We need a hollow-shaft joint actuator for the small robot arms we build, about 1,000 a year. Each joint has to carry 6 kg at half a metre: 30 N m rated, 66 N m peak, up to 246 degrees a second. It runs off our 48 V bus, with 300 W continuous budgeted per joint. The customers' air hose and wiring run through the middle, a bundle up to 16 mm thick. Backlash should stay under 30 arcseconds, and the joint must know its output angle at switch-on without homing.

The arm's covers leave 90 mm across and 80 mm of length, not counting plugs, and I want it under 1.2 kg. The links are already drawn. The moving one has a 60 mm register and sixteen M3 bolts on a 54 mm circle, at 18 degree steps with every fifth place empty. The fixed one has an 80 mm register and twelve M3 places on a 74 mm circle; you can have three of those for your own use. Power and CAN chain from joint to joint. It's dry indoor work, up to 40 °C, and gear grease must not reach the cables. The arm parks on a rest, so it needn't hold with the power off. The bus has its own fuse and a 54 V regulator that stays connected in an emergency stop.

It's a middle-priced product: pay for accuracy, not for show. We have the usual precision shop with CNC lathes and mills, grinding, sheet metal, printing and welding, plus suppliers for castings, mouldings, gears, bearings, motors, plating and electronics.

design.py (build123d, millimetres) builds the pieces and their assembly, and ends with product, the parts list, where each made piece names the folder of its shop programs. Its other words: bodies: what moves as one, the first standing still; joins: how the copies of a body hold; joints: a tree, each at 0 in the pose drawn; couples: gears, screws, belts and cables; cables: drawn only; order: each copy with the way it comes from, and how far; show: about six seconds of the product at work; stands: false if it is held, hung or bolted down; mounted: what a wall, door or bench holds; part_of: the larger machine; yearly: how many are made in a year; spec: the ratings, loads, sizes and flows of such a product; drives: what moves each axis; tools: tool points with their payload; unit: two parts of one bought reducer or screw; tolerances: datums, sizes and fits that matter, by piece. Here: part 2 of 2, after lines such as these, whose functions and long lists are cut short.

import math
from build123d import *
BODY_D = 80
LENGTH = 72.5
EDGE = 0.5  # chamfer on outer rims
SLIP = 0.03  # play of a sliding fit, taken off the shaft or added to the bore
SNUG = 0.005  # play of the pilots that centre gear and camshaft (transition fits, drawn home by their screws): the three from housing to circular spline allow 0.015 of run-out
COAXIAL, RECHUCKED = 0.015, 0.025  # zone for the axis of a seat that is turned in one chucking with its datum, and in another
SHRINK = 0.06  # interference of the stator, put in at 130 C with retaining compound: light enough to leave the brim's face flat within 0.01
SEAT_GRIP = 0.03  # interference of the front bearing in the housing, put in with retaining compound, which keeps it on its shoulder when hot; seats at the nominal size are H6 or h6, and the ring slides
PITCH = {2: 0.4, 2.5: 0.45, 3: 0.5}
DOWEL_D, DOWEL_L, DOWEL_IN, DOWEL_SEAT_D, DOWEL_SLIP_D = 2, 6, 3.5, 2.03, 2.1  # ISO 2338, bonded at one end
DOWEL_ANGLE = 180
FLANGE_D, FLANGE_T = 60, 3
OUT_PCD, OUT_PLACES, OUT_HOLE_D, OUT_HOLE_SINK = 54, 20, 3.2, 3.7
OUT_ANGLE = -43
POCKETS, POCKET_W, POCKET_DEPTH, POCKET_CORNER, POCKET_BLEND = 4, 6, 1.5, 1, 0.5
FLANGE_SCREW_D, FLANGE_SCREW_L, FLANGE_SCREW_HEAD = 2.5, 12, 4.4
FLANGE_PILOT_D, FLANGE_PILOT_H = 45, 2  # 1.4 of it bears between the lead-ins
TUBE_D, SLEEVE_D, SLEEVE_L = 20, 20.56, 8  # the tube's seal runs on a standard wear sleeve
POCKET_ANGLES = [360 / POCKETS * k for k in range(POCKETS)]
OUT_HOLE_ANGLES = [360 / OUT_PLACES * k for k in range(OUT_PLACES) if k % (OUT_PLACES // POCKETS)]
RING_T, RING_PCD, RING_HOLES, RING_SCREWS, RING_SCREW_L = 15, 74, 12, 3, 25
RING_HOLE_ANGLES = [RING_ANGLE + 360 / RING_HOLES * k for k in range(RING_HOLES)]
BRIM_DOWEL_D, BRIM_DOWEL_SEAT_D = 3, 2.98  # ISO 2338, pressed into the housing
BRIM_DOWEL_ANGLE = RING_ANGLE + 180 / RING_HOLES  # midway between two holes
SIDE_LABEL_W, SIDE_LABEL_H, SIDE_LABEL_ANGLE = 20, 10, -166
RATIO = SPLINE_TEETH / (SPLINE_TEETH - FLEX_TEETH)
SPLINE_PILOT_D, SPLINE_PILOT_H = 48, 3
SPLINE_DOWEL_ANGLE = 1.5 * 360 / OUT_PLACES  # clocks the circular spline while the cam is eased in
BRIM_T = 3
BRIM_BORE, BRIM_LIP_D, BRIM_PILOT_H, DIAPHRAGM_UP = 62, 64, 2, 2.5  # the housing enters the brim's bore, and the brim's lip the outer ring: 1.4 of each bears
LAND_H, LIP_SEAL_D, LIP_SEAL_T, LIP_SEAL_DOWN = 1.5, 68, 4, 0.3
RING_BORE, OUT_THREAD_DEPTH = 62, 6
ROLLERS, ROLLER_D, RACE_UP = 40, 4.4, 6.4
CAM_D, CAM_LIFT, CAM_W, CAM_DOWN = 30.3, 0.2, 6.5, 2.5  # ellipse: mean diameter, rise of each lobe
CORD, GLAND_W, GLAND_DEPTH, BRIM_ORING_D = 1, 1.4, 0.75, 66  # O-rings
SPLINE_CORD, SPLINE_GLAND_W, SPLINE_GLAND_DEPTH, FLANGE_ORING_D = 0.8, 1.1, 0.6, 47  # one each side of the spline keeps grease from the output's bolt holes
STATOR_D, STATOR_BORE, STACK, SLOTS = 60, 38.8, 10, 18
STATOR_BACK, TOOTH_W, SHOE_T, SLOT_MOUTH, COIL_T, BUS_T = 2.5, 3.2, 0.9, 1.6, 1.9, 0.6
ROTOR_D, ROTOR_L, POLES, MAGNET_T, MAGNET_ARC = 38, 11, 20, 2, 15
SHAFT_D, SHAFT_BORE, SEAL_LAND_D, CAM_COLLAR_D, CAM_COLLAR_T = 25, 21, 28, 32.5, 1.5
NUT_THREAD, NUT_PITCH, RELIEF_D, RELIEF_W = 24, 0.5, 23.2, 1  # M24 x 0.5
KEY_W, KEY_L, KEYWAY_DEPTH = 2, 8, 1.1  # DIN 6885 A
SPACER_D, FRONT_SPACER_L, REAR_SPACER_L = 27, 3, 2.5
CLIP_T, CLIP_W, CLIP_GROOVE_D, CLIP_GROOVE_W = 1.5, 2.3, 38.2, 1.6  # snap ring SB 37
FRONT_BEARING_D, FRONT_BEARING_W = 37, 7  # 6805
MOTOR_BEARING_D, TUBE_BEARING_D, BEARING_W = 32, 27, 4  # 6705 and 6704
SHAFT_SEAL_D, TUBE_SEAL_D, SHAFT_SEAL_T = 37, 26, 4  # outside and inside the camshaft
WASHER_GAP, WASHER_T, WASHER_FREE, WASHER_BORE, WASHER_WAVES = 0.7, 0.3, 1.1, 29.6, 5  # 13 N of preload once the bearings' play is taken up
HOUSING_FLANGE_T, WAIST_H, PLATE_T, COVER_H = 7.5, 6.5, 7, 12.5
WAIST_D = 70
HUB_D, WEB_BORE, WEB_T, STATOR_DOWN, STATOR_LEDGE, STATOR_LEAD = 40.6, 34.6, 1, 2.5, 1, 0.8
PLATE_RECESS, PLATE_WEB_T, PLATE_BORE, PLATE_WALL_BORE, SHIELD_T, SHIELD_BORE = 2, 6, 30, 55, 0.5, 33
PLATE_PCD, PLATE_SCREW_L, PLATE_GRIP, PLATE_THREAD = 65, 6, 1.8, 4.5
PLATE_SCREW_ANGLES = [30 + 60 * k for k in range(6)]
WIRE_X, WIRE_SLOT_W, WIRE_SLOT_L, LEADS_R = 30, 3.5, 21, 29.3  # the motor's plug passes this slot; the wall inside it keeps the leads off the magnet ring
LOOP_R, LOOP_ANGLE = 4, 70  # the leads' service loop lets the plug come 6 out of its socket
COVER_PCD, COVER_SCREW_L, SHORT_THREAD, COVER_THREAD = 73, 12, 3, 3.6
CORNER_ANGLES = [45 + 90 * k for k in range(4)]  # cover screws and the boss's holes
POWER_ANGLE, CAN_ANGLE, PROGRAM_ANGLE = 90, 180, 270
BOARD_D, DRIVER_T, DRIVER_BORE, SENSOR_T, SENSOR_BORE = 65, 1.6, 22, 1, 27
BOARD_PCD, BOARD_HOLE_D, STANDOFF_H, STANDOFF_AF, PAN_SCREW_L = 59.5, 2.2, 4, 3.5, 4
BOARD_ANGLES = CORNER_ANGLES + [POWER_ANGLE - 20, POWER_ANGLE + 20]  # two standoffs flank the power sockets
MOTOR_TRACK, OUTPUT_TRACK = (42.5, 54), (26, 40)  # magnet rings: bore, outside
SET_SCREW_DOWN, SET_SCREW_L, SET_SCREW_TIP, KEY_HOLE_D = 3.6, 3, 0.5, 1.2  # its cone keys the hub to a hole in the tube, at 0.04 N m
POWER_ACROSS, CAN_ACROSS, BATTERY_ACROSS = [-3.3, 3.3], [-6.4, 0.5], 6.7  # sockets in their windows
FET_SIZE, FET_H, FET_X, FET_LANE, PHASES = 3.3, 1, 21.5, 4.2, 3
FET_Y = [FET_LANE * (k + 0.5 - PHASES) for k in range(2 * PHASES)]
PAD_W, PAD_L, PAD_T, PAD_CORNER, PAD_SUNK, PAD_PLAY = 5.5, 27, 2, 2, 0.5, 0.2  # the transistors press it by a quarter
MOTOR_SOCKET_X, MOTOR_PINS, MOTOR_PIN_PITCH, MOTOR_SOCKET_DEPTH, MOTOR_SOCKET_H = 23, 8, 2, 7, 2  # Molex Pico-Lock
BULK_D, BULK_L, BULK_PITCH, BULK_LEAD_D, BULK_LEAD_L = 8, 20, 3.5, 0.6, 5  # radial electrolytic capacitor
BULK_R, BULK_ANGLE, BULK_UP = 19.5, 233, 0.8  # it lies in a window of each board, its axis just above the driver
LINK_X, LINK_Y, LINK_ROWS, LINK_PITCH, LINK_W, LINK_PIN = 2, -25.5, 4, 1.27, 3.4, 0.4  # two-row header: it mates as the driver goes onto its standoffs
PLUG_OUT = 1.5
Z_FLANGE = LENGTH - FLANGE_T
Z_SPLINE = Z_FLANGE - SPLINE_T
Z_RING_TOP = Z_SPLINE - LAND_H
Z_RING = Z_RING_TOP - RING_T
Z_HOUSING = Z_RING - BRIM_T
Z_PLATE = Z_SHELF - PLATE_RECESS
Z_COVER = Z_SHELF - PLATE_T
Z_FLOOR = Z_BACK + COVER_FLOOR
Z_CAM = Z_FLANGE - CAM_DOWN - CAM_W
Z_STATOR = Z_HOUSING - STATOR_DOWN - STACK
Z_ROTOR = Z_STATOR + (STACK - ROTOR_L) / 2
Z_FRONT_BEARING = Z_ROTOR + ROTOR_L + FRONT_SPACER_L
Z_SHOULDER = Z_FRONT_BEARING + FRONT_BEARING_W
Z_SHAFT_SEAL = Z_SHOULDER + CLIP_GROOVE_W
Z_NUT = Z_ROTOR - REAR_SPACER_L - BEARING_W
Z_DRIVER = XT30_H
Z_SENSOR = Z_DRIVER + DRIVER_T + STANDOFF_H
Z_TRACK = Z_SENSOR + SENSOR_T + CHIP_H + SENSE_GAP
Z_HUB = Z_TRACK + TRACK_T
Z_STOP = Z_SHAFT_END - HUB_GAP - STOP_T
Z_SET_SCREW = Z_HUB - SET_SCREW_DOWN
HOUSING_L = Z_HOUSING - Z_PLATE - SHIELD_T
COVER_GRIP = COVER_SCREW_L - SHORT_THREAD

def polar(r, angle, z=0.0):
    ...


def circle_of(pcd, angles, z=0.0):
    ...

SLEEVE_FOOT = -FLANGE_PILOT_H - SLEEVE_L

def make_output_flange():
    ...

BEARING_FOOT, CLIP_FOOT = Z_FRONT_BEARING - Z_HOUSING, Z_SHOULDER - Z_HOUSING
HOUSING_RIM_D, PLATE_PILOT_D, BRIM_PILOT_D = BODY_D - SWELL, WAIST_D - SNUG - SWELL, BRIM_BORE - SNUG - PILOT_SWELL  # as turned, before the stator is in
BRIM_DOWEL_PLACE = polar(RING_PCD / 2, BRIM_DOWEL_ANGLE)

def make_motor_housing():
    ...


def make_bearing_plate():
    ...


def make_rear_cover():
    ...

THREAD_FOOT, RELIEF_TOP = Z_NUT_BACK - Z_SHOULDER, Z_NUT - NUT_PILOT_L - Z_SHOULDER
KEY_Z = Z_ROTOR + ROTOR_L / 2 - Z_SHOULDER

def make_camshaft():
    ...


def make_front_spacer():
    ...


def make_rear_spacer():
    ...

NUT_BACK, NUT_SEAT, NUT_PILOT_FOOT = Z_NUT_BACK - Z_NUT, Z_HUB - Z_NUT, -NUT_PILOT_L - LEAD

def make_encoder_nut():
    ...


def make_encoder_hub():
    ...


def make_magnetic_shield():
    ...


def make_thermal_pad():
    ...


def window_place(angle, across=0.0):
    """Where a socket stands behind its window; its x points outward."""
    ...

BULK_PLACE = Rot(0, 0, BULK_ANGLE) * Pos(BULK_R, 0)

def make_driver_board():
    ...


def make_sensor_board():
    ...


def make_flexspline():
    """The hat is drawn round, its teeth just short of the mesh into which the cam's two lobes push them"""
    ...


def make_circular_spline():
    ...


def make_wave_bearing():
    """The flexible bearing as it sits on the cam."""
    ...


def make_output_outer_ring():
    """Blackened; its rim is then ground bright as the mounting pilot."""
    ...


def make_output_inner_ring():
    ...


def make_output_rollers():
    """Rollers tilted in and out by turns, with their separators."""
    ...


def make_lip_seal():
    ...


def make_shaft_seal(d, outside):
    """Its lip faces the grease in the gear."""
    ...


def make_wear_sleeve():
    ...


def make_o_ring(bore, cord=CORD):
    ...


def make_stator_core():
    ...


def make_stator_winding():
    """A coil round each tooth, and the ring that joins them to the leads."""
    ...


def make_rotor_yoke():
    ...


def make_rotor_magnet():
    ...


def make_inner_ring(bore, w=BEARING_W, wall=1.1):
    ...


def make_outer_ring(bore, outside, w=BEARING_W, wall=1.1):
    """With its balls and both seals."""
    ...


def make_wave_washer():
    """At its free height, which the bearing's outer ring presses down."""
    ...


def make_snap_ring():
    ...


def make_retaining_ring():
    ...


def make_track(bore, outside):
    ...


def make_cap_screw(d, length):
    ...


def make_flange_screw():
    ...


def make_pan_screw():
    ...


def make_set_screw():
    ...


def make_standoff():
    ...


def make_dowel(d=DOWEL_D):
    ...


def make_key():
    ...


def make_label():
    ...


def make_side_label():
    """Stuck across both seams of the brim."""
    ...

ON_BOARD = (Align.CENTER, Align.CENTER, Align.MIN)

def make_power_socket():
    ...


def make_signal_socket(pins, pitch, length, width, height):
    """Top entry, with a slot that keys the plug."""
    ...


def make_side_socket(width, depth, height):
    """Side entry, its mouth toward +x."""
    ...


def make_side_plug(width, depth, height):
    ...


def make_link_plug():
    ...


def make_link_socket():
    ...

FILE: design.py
def make_bulk_capacitor():
    """It lies along y; its leads are cranked down onto their pads at the -y end."""
    end, r = -BULK_L / 2, BULK_LEAD_D / 2
    with BuildPart(mode=Mode.PRIVATE) as lead:
        with BuildLine(Plane.YZ) as way:
            FilletPolyline((end, BULK_UP), (end - 1.2, BULK_UP), (end - 2.2, r), (end - BULK_LEAD_L, r), radius=1)
        with BuildSketch(Plane.XZ.offset(-end)):
            with Locations((0, BULK_UP)):
                Circle(r)
        sweep(path=way.wire())
    with BuildPart() as capacitor:
        with Locations((0, 0, BULK_UP)):
            Cylinder(BULK_D / 2, BULK_L, rotation=(90, 0, 0))
        fillet(capacitor.edges().filter_by(GeomType.CIRCLE), EDGE)
        with GridLocations(BULK_PITCH, 0, 2, 1):
            add(lead.part)
    return capacitor.part


def make_mosfet():
    with BuildPart() as fet:
        Box(FET_SIZE, FET_SIZE, FET_H, align=ON_BOARD)
    return fet.part


MOTOR_SOCKET = (MOTOR_PINS * MOTOR_PIN_PITCH + 3, MOTOR_SOCKET_DEPTH, MOTOR_SOCKET_H)
FRONT_BEARING = (FRONT_BEARING_W, 1.7)  # width, wall of each ring

# ================================================================ assembly
FLIP = Rot(180, 0, 0)
OUTPUT = Rot(0, 0, OUT_ANGLE)
UNDER_DRIVER = Pos(0, 0, Z_DRIVER)
ON_DRIVER = Pos(0, 0, Z_DRIVER + DRIVER_T)
AT_MOTOR_SOCKET = ON_DRIVER * Pos(MOTOR_SOCKET_X, 0)
SET_SCREW_TOP = (TUBE_D - SLIP) / 2 - (KEY_HOLE_D - SET_SCREW_TIP) / 2 + SET_SCREW_L
RING_SCREW_PLACES = circle_of(RING_PCD, RING_HOLE_ANGLES[::RING_HOLES // RING_SCREWS], Z_RING_TOP)

if __name__ == "__main__":
    brim_o_ring, magnet, dowel = make_o_ring(BRIM_ORING_D), make_rotor_magnet(), make_dowel()
    flange_screw, ring_screw = make_flange_screw(), make_cap_screw(3, RING_SCREW_L)
    plate_screw, cover_screw = make_cap_screw(2, PLATE_SCREW_L), make_cap_screw(2, COVER_SCREW_L)
    standoff, pan_screw, mosfet = make_standoff(), make_pan_screw(), make_mosfet()
    power_socket, can_socket = make_power_socket(), make_signal_socket(3, 1.25, 7, 4.2, 4.1)
    assembly = Compound(children=[
        Pos(0, 0, Z_HOUSING) * make_motor_housing(),  # Motor housing-1
        Pos(0, 0, Z_PLATE) * make_bearing_plate(),  # Bearing plate-1
        Pos(0, 0, Z_COVER) * make_rear_cover(),  # Rear cover-1
        Pos(0, 0, Z_FLANGE) * OUTPUT * make_output_flange(),  # Output flange-1
        Pos(0, 0, Z_SPLINE) * OUTPUT * make_circular_spline(),  # Circular spline-1
        Pos(0, 0, Z_HOUSING) * make_flexspline(),  # Flexspline-1
        Pos(0, 0, Z_CAM) * make_wave_bearing(),  # Wave generator bearing-1
        Pos(0, 0, Z_RING) * make_output_outer_ring(),  # Output bearing outer ring-1
        Pos(0, 0, Z_RING) * OUTPUT * make_output_inner_ring(),  # Output bearing inner ring-1
        Pos(0, 0, Z_RING) * make_output_rollers(),  # Output bearing rollers-1
        Pos(0, 0, Z_RING_TOP - LIP_SEAL_DOWN - LIP_SEAL_T) * make_lip_seal(),  # Output lip seal-1
        Pos(0, 0, Z_FLANGE - SPLINE_GLAND_DEPTH / 2) * make_o_ring(FLANGE_ORING_D, SPLINE_CORD),  # Flange O-ring-1
        Pos(0, 0, Z_SPLINE - SPLINE_GLAND_DEPTH / 2) * make_o_ring(SPLINE_PILOT_D, SPLINE_CORD),  # Spline O-ring-1
        *[Pos(0, 0, z) * brim_o_ring for z in (Z_HOUSING - GLAND_DEPTH / 2, Z_RING + GLAND_DEPTH / 2)],  # Brim O-ring
        *[OUTPUT * Pos(p) * flange_screw for p in circle_of(OUT_PCD, POCKET_ANGLES, LENGTH - POCKET_DEPTH)],  # Flange screw
        *[Pos(p) * ring_screw for p in RING_SCREW_PLACES],  # Ring screw
        Pos(RING_SCREW_PLACES[0]) * Pos(0, 0, 3) * make_label(),  # Tamper label-1
        Pos(0, 0, Z_HOUSING + BRIM_T / 2) * Rot(0, 0, SIDE_LABEL_ANGLE) * make_side_label(),  # Side label-1
        Pos(0, 0, Z_SHOULDER) * make_camshaft(),  # Camshaft-1
        Pos(0, 0, Z_SHAFT_SEAL) * make_shaft_seal(SEAL_LAND_D, SHAFT_SEAL_D),  # Shaft seal-1
        Pos(0, 0, Z_CAM + CAM_W - SHAFT_SEAL_T) * make_shaft_seal(SLEEVE_D, TUBE_SEAL_D),  # Tube seal-1
        Pos(0, 0, Z_FLANGE + SLEEVE_FOOT) * make_wear_sleeve(),  # Wear sleeve-1
        Pos(0, 0, Z_NUT - WASHER_GAP) * FLIP * make_wave_washer(),  # Wave washer-1
        Pos(0, 0, Z_SHAFT_SEAL - CLIP_T) * make_snap_ring(),  # Snap ring-1
        Pos(0, 0, Z_FRONT_BEARING) * make_inner_ring(SHAFT_D, *FRONT_BEARING),  # Front bearing inner ring-1
        Pos(0, 0, Z_FRONT_BEARING) * make_outer_ring(SHAFT_D, FRONT_BEARING_D, *FRONT_BEARING),  # Front bearing outer ring-1
        Pos(0, 0, Z_NUT) * make_inner_ring(SHAFT_D),  # Motor bearing inner ring-1
        Pos(0, 0, Z_NUT) * make_outer_ring(SHAFT_D, MOTOR_BEARING_D),  # Motor bearing outer ring-1
        Pos(0, 0, Z_FLOOR - BEARING_W) * make_inner_ring(TUBE_D),  # Tube bearing inner ring-1
        Pos(0, 0, Z_FLOOR - BEARING_W) * make_outer_ring(TUBE_D, TUBE_BEARING_D),  # Tube bearing outer ring-1
        Pos(0, 0, Z_STATOR) * make_stator_core(),  # Stator core-1
        Pos(0, 0, Z_STATOR) * make_stator_winding(),  # Stator winding-1
        Pos(0, 0, Z_ROTOR) * make_rotor_yoke(),  # Rotor yoke-1
        *[Pos(0, 0, Z_ROTOR) * Rot(0, 0, 360 / POLES * k) * magnet for k in range(POLES)],  # Rotor magnet
        Pos(SHAFT_D / 2 - KEYWAY_DEPTH, 0, Z_SHOULDER + KEY_Z) * make_key(),  # Rotor key-1
        Pos(0, 0, Z_ROTOR + ROTOR_L) * make_front_spacer(),  # Front spacer-1
        Pos(0, 0, Z_ROTOR - REAR_SPACER_L) * make_rear_spacer(),  # Rear spacer-1
        Pos(0, 0, Z_PLATE) * make_magnetic_shield(),  # Magnetic shield-1
        Pos(polar(PLATE_PCD / 2, DOWEL_ANGLE, Z_PLATE + SHIELD_T + DOWEL_IN - DOWEL_L)) * dowel,  # Dowel-1
        Pos(polar(COVER_PCD / 2, DOWEL_ANGLE, Z_COVER + DOWEL_IN - DOWEL_L)) * dowel,  # Dowel-2
        OUTPUT * Pos(polar(OUT_PCD / 2, SPLINE_DOWEL_ANGLE, Z_SPLINE - DOWEL_IN)) * dowel,  # Dowel-3
        Pos(BRIM_DOWEL_PLACE) * Pos(0, 0, Z_HOUSING - DOWEL_IN) * make_dowel(BRIM_DOWEL_D),  # Brim dowel-1
        *[Pos(p) * FLIP * plate_screw for p in circle_of(PLATE_PCD, PLATE_SCREW_ANGLES, Z_PLATE - PLATE_GRIP)],  # Plate screw
        Pos(0, 0, Z_NUT) * make_encoder_nut(),  # Encoder nut-1
        Pos(0, 0, Z_TRACK) * make_track(*MOTOR_TRACK),  # Motor encoder ring-1
        Pos(0, 0, Z_STOP) * make_retaining_ring(),  # Retaining ring-1
        Pos(0, 0, Z_HUB) * OUTPUT * make_encoder_hub(),  # Encoder hub-1
        Pos(0, 0, Z_TRACK) * make_track(*OUTPUT_TRACK),  # Output encoder ring-1
        OUTPUT * Pos(SET_SCREW_TOP, 0, Z_SET_SCREW) * Rot(0, 90, 0) * make_set_screw(),  # Set screw-1
        Pos(0, 0, Z_SENSOR) * make_sensor_board(),  # Sensor board-1
        *[Pos(p) * FLIP * standoff for p in circle_of(BOARD_PCD, BOARD_ANGLES, Z_SENSOR)],  # Standoff
        UNDER_DRIVER * make_driver_board(),  # Driver board-1
        *[Pos(p) * FLIP * pan_screw for p in circle_of(BOARD_PCD, BOARD_ANGLES, Z_DRIVER)],  # Board screw
        *[UNDER_DRIVER * Pos(FET_X, y) * FLIP * mosfet for y in FET_Y],  # MOSFET
        *[UNDER_DRIVER * window_place(POWER_ANGLE, y) * FLIP * power_socket for y in POWER_ACROSS],  # Power socket
        *[UNDER_DRIVER * window_place(CAN_ANGLE, y) * FLIP * can_socket for y in CAN_ACROSS],  # CAN socket
        UNDER_DRIVER * window_place(CAN_ANGLE, BATTERY_ACROSS) * FLIP * make_signal_socket(2, 1, 4, 2.9, 4.2),  # Battery socket-1
        UNDER_DRIVER * window_place(PROGRAM_ANGLE) * FLIP * make_signal_socket(3, 1, 5, 2.9, 4.2),  # Programming socket-1
        AT_MOTOR_SOCKET * make_side_socket(*MOTOR_SOCKET),  # Motor socket-1
        AT_MOTOR_SOCKET * make_side_plug(*MOTOR_SOCKET),  # Motor plug-1
        Pos(LINK_X, LINK_Y, Z_SENSOR) * FLIP * make_link_socket(),  # Encoder socket-1
        ON_DRIVER * Pos(LINK_X, LINK_Y) * make_link_plug(),  # Encoder plug-1
        ON_DRIVER * BULK_PLACE * make_bulk_capacitor(),  # Bulk capacitor-1
        Pos(FET_X, 0, Z_FLOOR - PAD_SUNK) * make_thermal_pad(),  # Thermal pad-1
        *[Pos(p) * FLIP * cover_screw for p in circle_of(COVER_PCD, CORNER_ANGLES, Z_COVER - COVER_GRIP)],  # Cover screw
    ])


# ================================================================ product
def copies(name, count):
    return [f"{name}-{k + 1}" for k in range(count)]


def thread(male, d, start, end, pitch=None):
    return {"male": male, "d": d, "pitch": pitch or PITCH[d], "from": list(start), "to": list(end)}


def tapped(d, pcd, angles, z0, z1):
    return [thread(False, d, a, b) for a, b in zip(circle_of(pcd, angles, z0), circle_of(pcd, angles, z1))]


def made(folder, material, finish, **more):
    return {"folder": folder, "material": material, "finish": finish, **more}


def bought(name, material, finish, grams, **more):
    return {"bought": name, "material": material, "finish": finish, "grams": grams, **more}


def skin(d, z):
    """A point on a turned face."""
    return [0, d / 2, z]


def fit(d, z, size, **more):
    return {"at": skin(d, z), "size": size, **more}


def put(names, way, travel):
    return {"put": names if isinstance(names, list) else [names], "from": way, "travel": travel}


def motor_lead(pin):
    """From the winding down through the plate's slot, out round the service loop, and back into the plug."""
    y = MOTOR_PIN_PITCH * (pin - (MOTOR_PINS - 1) / 2)
    x, z, (across, along, _) = WIRE_X - WIRE_SLOT_W / 4, Z_DRIVER + DRIVER_T + MOTOR_SOCKET_H / 2, polar(1, LOOP_ANGLE)
    out, down = LOOP_R * (1 - across), LOOP_R * along
    way = [(math.sqrt(LEADS_R ** 2 - y ** 2), Z_STATOR - COIL_T - BUS_T, DOWN), (x, Z_PLATE - 1, DOWN), (x, z + LOOP_R + 2 * down, DOWN),
           (x + out, z + LOOP_R + down, [along, 0, -across]), (x + 2 * out, z + LOOP_R, DOWN), (x + 2 * out - LOOP_R, z, [-1, 0, 0]),
           (MOTOR_SOCKET_X + MOTOR_SOCKET_DEPTH / 2 + PLUG_OUT, z, [-1, 0, 0])]
    return [["stator", [at, y, height], heading] for at, height, heading in way]


UP, DOWN = [0, 0, 1], [0, 0, -1]
GEAR = "strain wave reducer set, hat type, size 17, ratio 101"
OUTPUT_BEARING = "crossed roller bearing for a size 17 hat reducer, 48 x 80 x 16.5"
MOTOR = "frameless torque motor 60 x 10, 48 V 300 W, 0.096 N m/A, 20 poles, with thermistor"
THRUST_BEARING, MOTOR_BEARING, TUBE_BEARING = "ball bearing 6805-ZZ C3 25x37x7", "ball bearing 6705-ZZ 25x32x4", "ball bearing 6704-2RS 20x27x4"
LEAD_COLOURS = ["white", "red", "red", "yellow", "yellow", "black", "black", "white"]  # thermistor, U, U, V, V, W, W, thermistor
MAGNETS, FETS = copies("Rotor magnet", POLES), copies("MOSFET", len(FET_Y))
DRIVER_PARTS = FETS + copies("Power socket", 2) + copies("CAN socket", 2) + ["Battery socket-1", "Programming socket-1"]
INNER_PARTS = ["Motor socket-1", "Encoder plug-1", "Bulk capacitor-1"]

product = {
    "name": "Hollow-shaft robot joint actuator, 80 mm",
    "yearly": 1000,
    "part_of": "robot arm",
    "stands": False,
    "mounted": ["Output bearing outer ring-1", "Motor housing-1"],
    "pieces": {
        "Output flange": made("output_flange", "aluminium 6061-T6", "aluminium"),
        "Motor housing": made("motor_housing", "aluminium 6061-T6", "aluminium"),
        "Bearing plate": made("bearing_plate", "aluminium 6061-T6", "aluminium"),
        "Rear cover": made("rear_cover", "aluminium 6061-T6", "aluminium"),
        "Camshaft": made("camshaft", "alloy steel 42CrMo4", "steel", threads=[thread(True, NUT_THREAD, (0, 0, THREAD_FOOT), (0, 0, RELIEF_TOP - RELIEF_W), NUT_PITCH)]),
        "Front spacer": made("front_spacer", "stainless steel 303", "stainless steel"),
        "Rear spacer": made("rear_spacer", "stainless steel 303", "stainless steel"),
        "Encoder nut": made("encoder_nut", "aluminium 7075-T6", "aluminium", threads=[thread(False, NUT_THREAD, (0, 0, NUT_PILOT_FOOT), (0, 0, NUT_BACK), NUT_PITCH)]),
        "Encoder hub": made("encoder_hub", "aluminium 6061-T6", "aluminium"),
        "Magnetic shield": made("magnetic_shield", "galvanised steel DX51D", "zinc steel"),
        "Thermal pad": made("thermal_pad", "silicone", "#7f9fc4 rubber"),  # soft ceramic-filled gap pad, 3 W/m K
        "Driver board": made("driver_board", "FR4", "green plastic"),
        "Sensor board": made("sensor_board", "FR4", "green plastic"),
        "Circular spline": bought(GEAR, "ductile iron", "steel", 53),
        "Flexspline": bought(GEAR, "alloy steel", "steel", 61),
        "Wave generator bearing": bought(GEAR, "bearing steel", "steel", 19),
        "Output bearing outer ring": bought(OUTPUT_BEARING, "bearing steel", "blackened steel", 189),
        "Output bearing inner ring": bought(OUTPUT_BEARING, "bearing steel", "steel", 110, threads=[
            *tapped(3, OUT_PCD, OUT_HOLE_ANGLES, RING_T + LAND_H, RING_T + LAND_H - OUT_THREAD_DEPTH),
            *tapped(FLANGE_SCREW_D, OUT_PCD, POCKET_ANGLES, RING_T + LAND_H, RING_T + LAND_H - OUT_THREAD_DEPTH)]),
        "Output bearing rollers": bought(OUTPUT_BEARING, "bearing steel", "steel", 20),
        "Output lip seal": bought("radial lip seal 60x68x4 NBR", "rubber NBR", "black rubber", 4),
        "Shaft seal": bought("radial shaft seal 28x37x4 FKM", "rubber FKM", "#5a3a2a rubber", 2.5),
        "Tube seal": bought("radial shaft seal 20x26x4 FKM", "rubber FKM", "#5a3a2a rubber", 1.2),
        "Wear sleeve": bought("wear sleeve for a 20 mm shaft, 8 wide, 0.28 wall", "stainless steel", "stainless steel", 1.1),
        "Flange O-ring": {"bought": f"ORING {FLANGE_ORING_D}x{SPLINE_CORD}", "material": "rubber NBR"},
        "Spline O-ring": {"bought": f"ORING {SPLINE_PILOT_D}x{SPLINE_CORD}", "material": "rubber NBR"},
        "Brim O-ring": {"bought": f"ORING {BRIM_ORING_D}x{CORD}", "material": "rubber NBR"},
        "Stator core": bought(MOTOR, "silicon steel", "dark grey paint", 77),
        "Stator winding": bought(MOTOR, "copper", "copper", 42),
        "Rotor yoke": bought(MOTOR, "steel", "steel", 36),
        "Rotor magnet": bought(MOTOR, "neodymium magnet", "nickel", 0.75),
        "Front bearing inner ring": bought(THRUST_BEARING, "bearing steel", "steel", 7.5),
        "Front bearing outer ring": bought(THRUST_BEARING, "bearing steel", "steel", 14),
        "Motor bearing inner ring": bought(MOTOR_BEARING, "bearing steel", "steel", 2.7),
        "Motor bearing outer ring": bought(MOTOR_BEARING, "bearing steel", "steel", 4.5),
        "Tube bearing inner ring": bought(TUBE_BEARING, "bearing steel", "steel", 2.2),
        "Tube bearing outer ring": bought(TUBE_BEARING, "bearing steel", "steel", 3.7),
        "Wave washer": bought("wave spring washer for a 32 mm bearing", "spring steel", "blackened steel", 0.2, flexible=True),
        "Snap ring": bought("internal snap ring SB 37 (circlip without lugs)", "spring steel", "blackened steel", 2.9, flexible=True),
        "Retaining ring": bought("light external retaining ring for a 20 mm shaft (circlip without lugs)", "spring steel", "blackened steel", 0.35, flexible=True),
        "Rotor key": bought("parallel key DIN 6885 A 2x2x8", "steel C45", "steel", 0.25),
        "Motor encoder ring": bought("nonius magnet ring 42.5x54x1, axial, master track outside, 64 pole pairs of 1.28", "bonded ferrite", "#3a332e plastic", 3),
        "Output encoder ring": bought("nonius magnet ring 26x40x1, axial, master track inside, 32 pole pairs of 1.5", "bonded ferrite", "#3a332e plastic", 2.6),
        # The flange screws only hold the output together until the link's sixteen bolts do; they span the spline's notches, and take 0.25 N m.
        "Flange screw": bought("countersunk socket screw M2.5x12, small head", "stainless steel 304", "stainless steel", 0.5, threads=[
            thread(True, FLANGE_SCREW_D, (0, 0, -1), (0, 0, -FLANGE_SCREW_L))]),
        "Ring screw": {"bought": f"ISO4762 M3x{RING_SCREW_L}", "finish": "blackened steel"},
        "Plate screw": {"bought": f"ISO4762 M2x{PLATE_SCREW_L}"},
        "Cover screw": {"bought": f"ISO4762 M2x{COVER_SCREW_L}"},
        "Board screw": {"bought": f"ISO7045 M2x{PAN_SCREW_L}"},
        "Set screw": bought(f"set screw with cone point ISO 4027 M2x{SET_SCREW_L}", "steel", "blackened steel", 0.05, threads=[
            thread(True, 2, (0, 0, 0), (0, 0, (2 - SET_SCREW_TIP) / 2 - SET_SCREW_L))]),
        "Dowel": {"bought": f"ISO2338 {DOWEL_D}x{DOWEL_L}"},
        "Brim dowel": {"bought": f"ISO2338 {BRIM_DOWEL_D}x{DOWEL_L}"},
        "Standoff": bought("hexagon standoff M2x4, male and female", "brass", "brass", 0.4, threads=[
            thread(True, 2, (0, 0, 0), (0, 0, -STANDOFF_H)), thread(False, 2, (0, 0, STANDOFF_H), (0, 0, STANDOFF_H - SHORT_THREAD))]),
        "Tamper label": bought("self-adhesive tamper label, round", "PET", "white plastic", 0.01),
        "Side label": bought("self-adhesive tamper label, 20 x 10", "PET", "white plastic", 0.03),
        "MOSFET": bought("MOSFET CSD19537Q3 100 V 50 A", "epoxy", "black plastic", 0.04),
        "Power socket": bought("socket AMASS XT30UPB-F 15 A", "PA6", "#e8b414 plastic", 1),
        "CAN socket": bought("socket JST GH BM03B, 3 pins", "PA6", "#ece6d6 plastic", 0.15),
        "Battery socket": bought("socket JST SH BM02B, 2 pins", "PA6", "#ece6d6 plastic", 0.06),
        "Programming socket": bought("socket JST SH BM03B, 3 pins", "PA6", "#ece6d6 plastic", 0.07),
        "Motor socket": bought("socket Molex Pico-Lock 205338, 8 pins of 6.5 A", "PA6", "black plastic", 0.5),
        "Motor plug": bought("plug Molex Pico-Lock 205341, 8 pins of 6.5 A", "PA6", "black plastic", 0.4),
        "Encoder socket": bought("low board-to-board socket, 2 x 4 at 1.27", "PA6", "black plastic", 0.1),
        "Encoder plug": bought("board-to-board plug, 2 x 4 pins at 1.27", "PA6", "black plastic", 0.1),
        "Bulk capacitor": bought("electrolytic capacitor 180 uF 63 V, 0.13 ohm, 105 C, 8 x 20", "aluminium", "black plastic", 1.6),
    },
    "bodies": {
        "stator": ["Motor housing-1"],
        "output": ["Output flange-1", "Circular spline-1", "Output bearing inner ring-1", "Flange O-ring-1", "Spline O-ring-1", *copies("Flange screw", POCKETS),
                   "Dowel-3", "Wear sleeve-1", "Tube bearing inner ring-1", "Retaining ring-1", "Encoder hub-1", "Output encoder ring-1", "Set screw-1"],
        "rotor": ["Camshaft-1", "Wave generator bearing-1", "Tube seal-1", "Rotor yoke-1", *MAGNETS, "Rotor key-1", "Front spacer-1", "Rear spacer-1",
                  "Front bearing inner ring-1", "Motor bearing inner ring-1", "Encoder nut-1", "Motor encoder ring-1"],
    },
    "joins": [
        ["Stator core-1", "Motor housing-1", "press"],  # shrunk in with a retaining compound for 175 C, which holds it when hot
        ["Front bearing outer ring-1", "Motor housing-1", "press"],  # also bonded, with the stator's retaining compound; the snap ring backs it up
        ["Snap ring-1", "Motor housing-1", "snap"],
        ["Shaft seal-1", "Motor housing-1", "press"],
        ["Tube seal-1", "Camshaft-1", "press"],
        ["Wear sleeve-1", "Output flange-1", "press"],
        ["Output lip seal-1", "Output bearing outer ring-1", "press"],
        ["Brim dowel-1", "Motor housing-1", "press"],
        ["Dowel-1", "Motor housing-1", "glue"],
        ["Dowel-2", "Bearing plate-1", "glue"],
        ["Dowel-3", "Output bearing inner ring-1", "glue"],
        ["Encoder nut-1", "Camshaft-1", "glue"],  # threadlocker, which every screw and standoff has too
        ["Wave generator bearing-1", "Camshaft-1", "press"],
        ["Tube bearing outer ring-1", "Rear cover-1", "glue"],
        ["Retaining ring-1", "Output flange-1", "snap"],
        ["Encoder hub-1", "Output flange-1", "glue"],  # a retaining compound that a puller can part
        ["Motor encoder ring-1", "Encoder nut-1", "glue"],
        ["Output encoder ring-1", "Encoder hub-1", "glue"],
        ["Tamper label-1", "Ring screw-1", "glue"],
        ["Side label-1", "Motor housing-1", "glue"],
        *[[part, "Driver board-1", "solder"] for part in DRIVER_PARTS + INNER_PARTS],  # the capacitor is also bedded in silicone
        ["Encoder socket-1", "Sensor board-1", "solder"],
        ["Motor plug-1", "Motor socket-1", "press"],  # it also latches at both ends
    ],
    "joints": [
        {"name": "output", "type": "hinge", "on": "stator", "moves": "output", "at": [0, 0, Z_RING + RACE_UP], "axis": UP},
        {"name": "rotor", "type": "hinge", "on": "stator", "moves": "rotor", "at": [0, 0, Z_ROTOR + ROTOR_L / 2], "axis": UP},
    ],
    # The cam drives the circular spline through the fixed flexspline
    "couples": [{"follows": "rotor", "drive": "output", "ratio": RATIO, "between": ["Wave generator bearing-1", "Circular spline-1"], "unit": True}],
    # 0.096 N m/A x 101 x 0.7: 34 N m at the rated 5 A, 68 N m at 10 A; 246 degrees a second is 4140 rpm at the rotor.
    "drives": [{"joint": "output", "by": ["Stator core-1", "Rotor yoke-1"], "rated": 30, "peak": 66, "speed": 246, "brake": False}],
    "tools": [{"on": "Output flange-1", "at": [0, 0, LENGTH], "payload_kg": 6}],
    # Rails: 24 to 48 V, 6.7 A continuous and 10 A peak, from the robot's fused bus through either XT30 socket (15 A); the other chains on or takes a capacitor.
    #   12 V, 0.2 A from it (LM5164) for the gate drivers and the next rail; 5 V, 0.25 A (LMR16006) for the encoders; 3.3 V, 0.1 A (MCP1703) for controller and CAN.
    #   3 V from an outside cell at the battery socket keeps the last turn count in the controller; the encoders are then off, so a move of under half a turn is made up at start.
    #   The link holds 82 uF of ceramics and the 180 uF capacitor that damps them: switched on through 1 uH and 40 milliohm it peaks at 53 V; an SMCJ54A clamps surges.
    # Motor: three half bridges of CSD19537Q3 at 60 kHz, with four-terminal shunts of 3 milliohm that are read at both ends; two 20 AWG leads and two 6.5 A pins a phase.
    # Winding thermistor: the two white leads in the same plug, to an analogue input.
    # Both encoders: on the sensor board, read by SPI through the header between the boards.
    # CAN: both sockets in parallel; the bus is terminated outside.
    # This version has no brake, chopper or stop input. The robot's stop button opens a contactor ahead of the bus's 54 V shunt regulator,
    #   so that the regulator stays on the sockets and takes what the joint returns: 18 J in a stop, and 90 W while the rated load is lowered at full speed.
    "cables": [{"d": 0.7 if colour == "white" else 1.3, "finish": f"{colour} plastic", "through": motor_lead(pin)} for pin, colour in enumerate(LEAD_COLOURS)],
    "order": [
        {"put": ["Motor housing-1"]},
        put(["Stator core-1", "Stator winding-1"], DOWN, 20),
        put("Dowel-1", DOWN, 6),
        put(["Front bearing inner ring-1", "Front bearing outer ring-1"], UP, 16),  # its seat is wetted with retaining compound, and the outer ring is pressed home on the shoulder
        put("Snap ring-1", UP, 9),
        put("Shaft seal-1", UP, 8),
        put("Brim dowel-1", UP, 18),
        put("Brim O-ring-1", UP, 18),
        put("Flexspline-1", UP, 18),
        put("Brim O-ring-2", UP, 25),
        put(["Output bearing outer ring-1", "Output bearing inner ring-1", "Output bearing rollers-1"], UP, 25),
        put("Output lip seal-1", UP, 14),
        put("Dowel-3", UP, 10),
        put("Spline O-ring-1", UP, 8),
        put("Circular spline-1", UP, 10),
        put(copies("Ring screw", RING_SCREWS), UP, 35),
        {"group": "wave generator", "steps": [{"put": ["Camshaft-1"]}, put("Wave generator bearing-1", UP, 10), put("Tube seal-1", UP, 8)]},
        put("@wave generator", UP, 54),  # through the flexspline's open end, turning it
        put("Flange O-ring-1", UP, 4),
        {"group": "flange", "steps": [{"put": ["Output flange-1"]}, put("Wear sleeve-1", DOWN, 68)]},
        put("@flange", UP, 70),  # a thimble on the tube leads it through the seal
        put(copies("Flange screw", POCKETS), UP, 16),  # spline and camshaft are now shut in, and the joint is turned over
        put("Front spacer-1", DOWN, 45),
        {"put": ["Rotor key-1"], "path": [[3, 0, 0], [0, 0, -42]]},
        put(["Rotor yoke-1", *MAGNETS], DOWN, 42),
        put("Rear spacer-1", DOWN, 32),
        {"group": "plate", "steps": [
            {"put": ["Bearing plate-1"]}, put("Dowel-2", DOWN, 12), put("Wave washer-1", UP, 8),
            put(["Motor bearing inner ring-1", "Motor bearing outer ring-1"], UP, 8), put("Magnetic shield-1", UP, 4)]},
        put("@plate", DOWN, 30),  # the motor's plug hangs straight down on its leads, and passes the slot before the bearing meets the shaft
        put(copies("Plate screw", 6), DOWN, 30),
        {"group": "nut", "steps": [{"put": ["Encoder nut-1"]}, put("Motor encoder ring-1", DOWN, 4)]},
        put("@nut", DOWN, 25),
        put("Retaining ring-1", DOWN, 18),

        {"group": "hub", "steps": [{"put": ["Encoder hub-1"]}, put("Output encoder ring-1", DOWN, 8)]},
        put("@hub", DOWN, 20),
        put("Set screw-1", list(polar(1, OUT_ANGLE)), 32),
        {"group": "sensor", "steps": [{"put": ["Sensor board-1"]}, put("Encoder socket-1", DOWN, 5)]},
        put("@sensor", DOWN, 16),
        put(copies("Standoff", len(BOARD_ANGLES)), DOWN, 20),
        {"group": "driver", "steps": [{"put": ["Driver board-1"]}, put(INNER_PARTS, UP, 8), put(DRIVER_PARTS, DOWN, 6)]},
        put("@driver", DOWN, 16),  # the motor's plug is first folded out through the bay; the encoder header mates on the way
        put(copies("Board screw", len(BOARD_ANGLES)), DOWN, 15),
        put("Motor plug-1", [1, 0, 0], 14),  # its leads are bent into their loop, and it is pushed home in the plate's open bay
        {"group": "cover", "steps": [{"put": ["Rear cover-1"]}, put(["Tube bearing inner ring-1", "Tube bearing outer ring-1"], UP, 22), put("Thermal pad-1", UP, 18)]},
        put("@cover", DOWN, 26),
        put(copies("Cover screw", 4), DOWN, 28),
        put("Tamper label-1", UP, 10),
        put("Side label-1", list(polar(1, SIDE_LABEL_ANGLE)), 10),
    ],
    "show": [
        {"move": {"output": 180}, "seconds": 1.5},
        {"move": {"output": -90}, "seconds": 2},
        {"move": {"output": 360}, "seconds": 2.5},
    ],
    # The cam has no Oldham coupling, so these seats and pilots centre it in the gear. With the stator in, the brim's face is flat and square within 0.01.
    "tolerances": {
        "Motor housing": {
            "datums": [skin(BRIM_ORING_D - 2 * GLAND_W, 0), skin(BRIM_PILOT_D, BRIM_PILOT_H / 2), list(polar(RING_PCD / 2, BRIM_DOWEL_ANGLE, -DOWEL_IN / 2))],
            "features": [
                fit(BRIM_PILOT_D, BRIM_PILOT_H / 2, "js6"),
                fit(FRONT_BEARING_D - SEAT_GRIP, BEARING_FOOT + FRONT_BEARING_W / 2, "JS6", position=COAXIAL),
                fit(PLATE_PILOT_D, PLATE_RECESS / 2 - HOUSING_L, "js6", position=RECHUCKED),
                fit(STATOR_D - SHRINK, -STATOR_DOWN - STACK / 2, "JS6"),
                fit(HOUSING_RIM_D, -HOUSING_FLANGE_T / 2, "h7")]},
        "Bearing plate": {"features": [fit(WAIST_D, PLATE_RECESS / 2, "JS6"), fit(MOTOR_BEARING_D, -BEARING_W / 2, "H6", position=COAXIAL)]},
        "Camshaft": {"features": [fit(SHAFT_D, -FRONT_BEARING_W / 2, "h6")]},
        "Output flange": {"features": [fit(FLANGE_PILOT_D - SNUG, -FLANGE_PILOT_H / 2, "js6"), fit(FLANGE_D, FLANGE_T / 3, "h7")]},
    },
    "spec": {
        "size": [BODY_D, BODY_D, LENGTH],
        "grams": 1030,
        "volts": 48,
        "watts": 300,
        "mates": [["Output flange-1", f"PCD {OUT_PCD}"], ["Output bearing outer ring-1", f"PCD {RING_PCD}"]],
        "loads": [{"joint": "output", "newton_metres": 66}],
    },
}
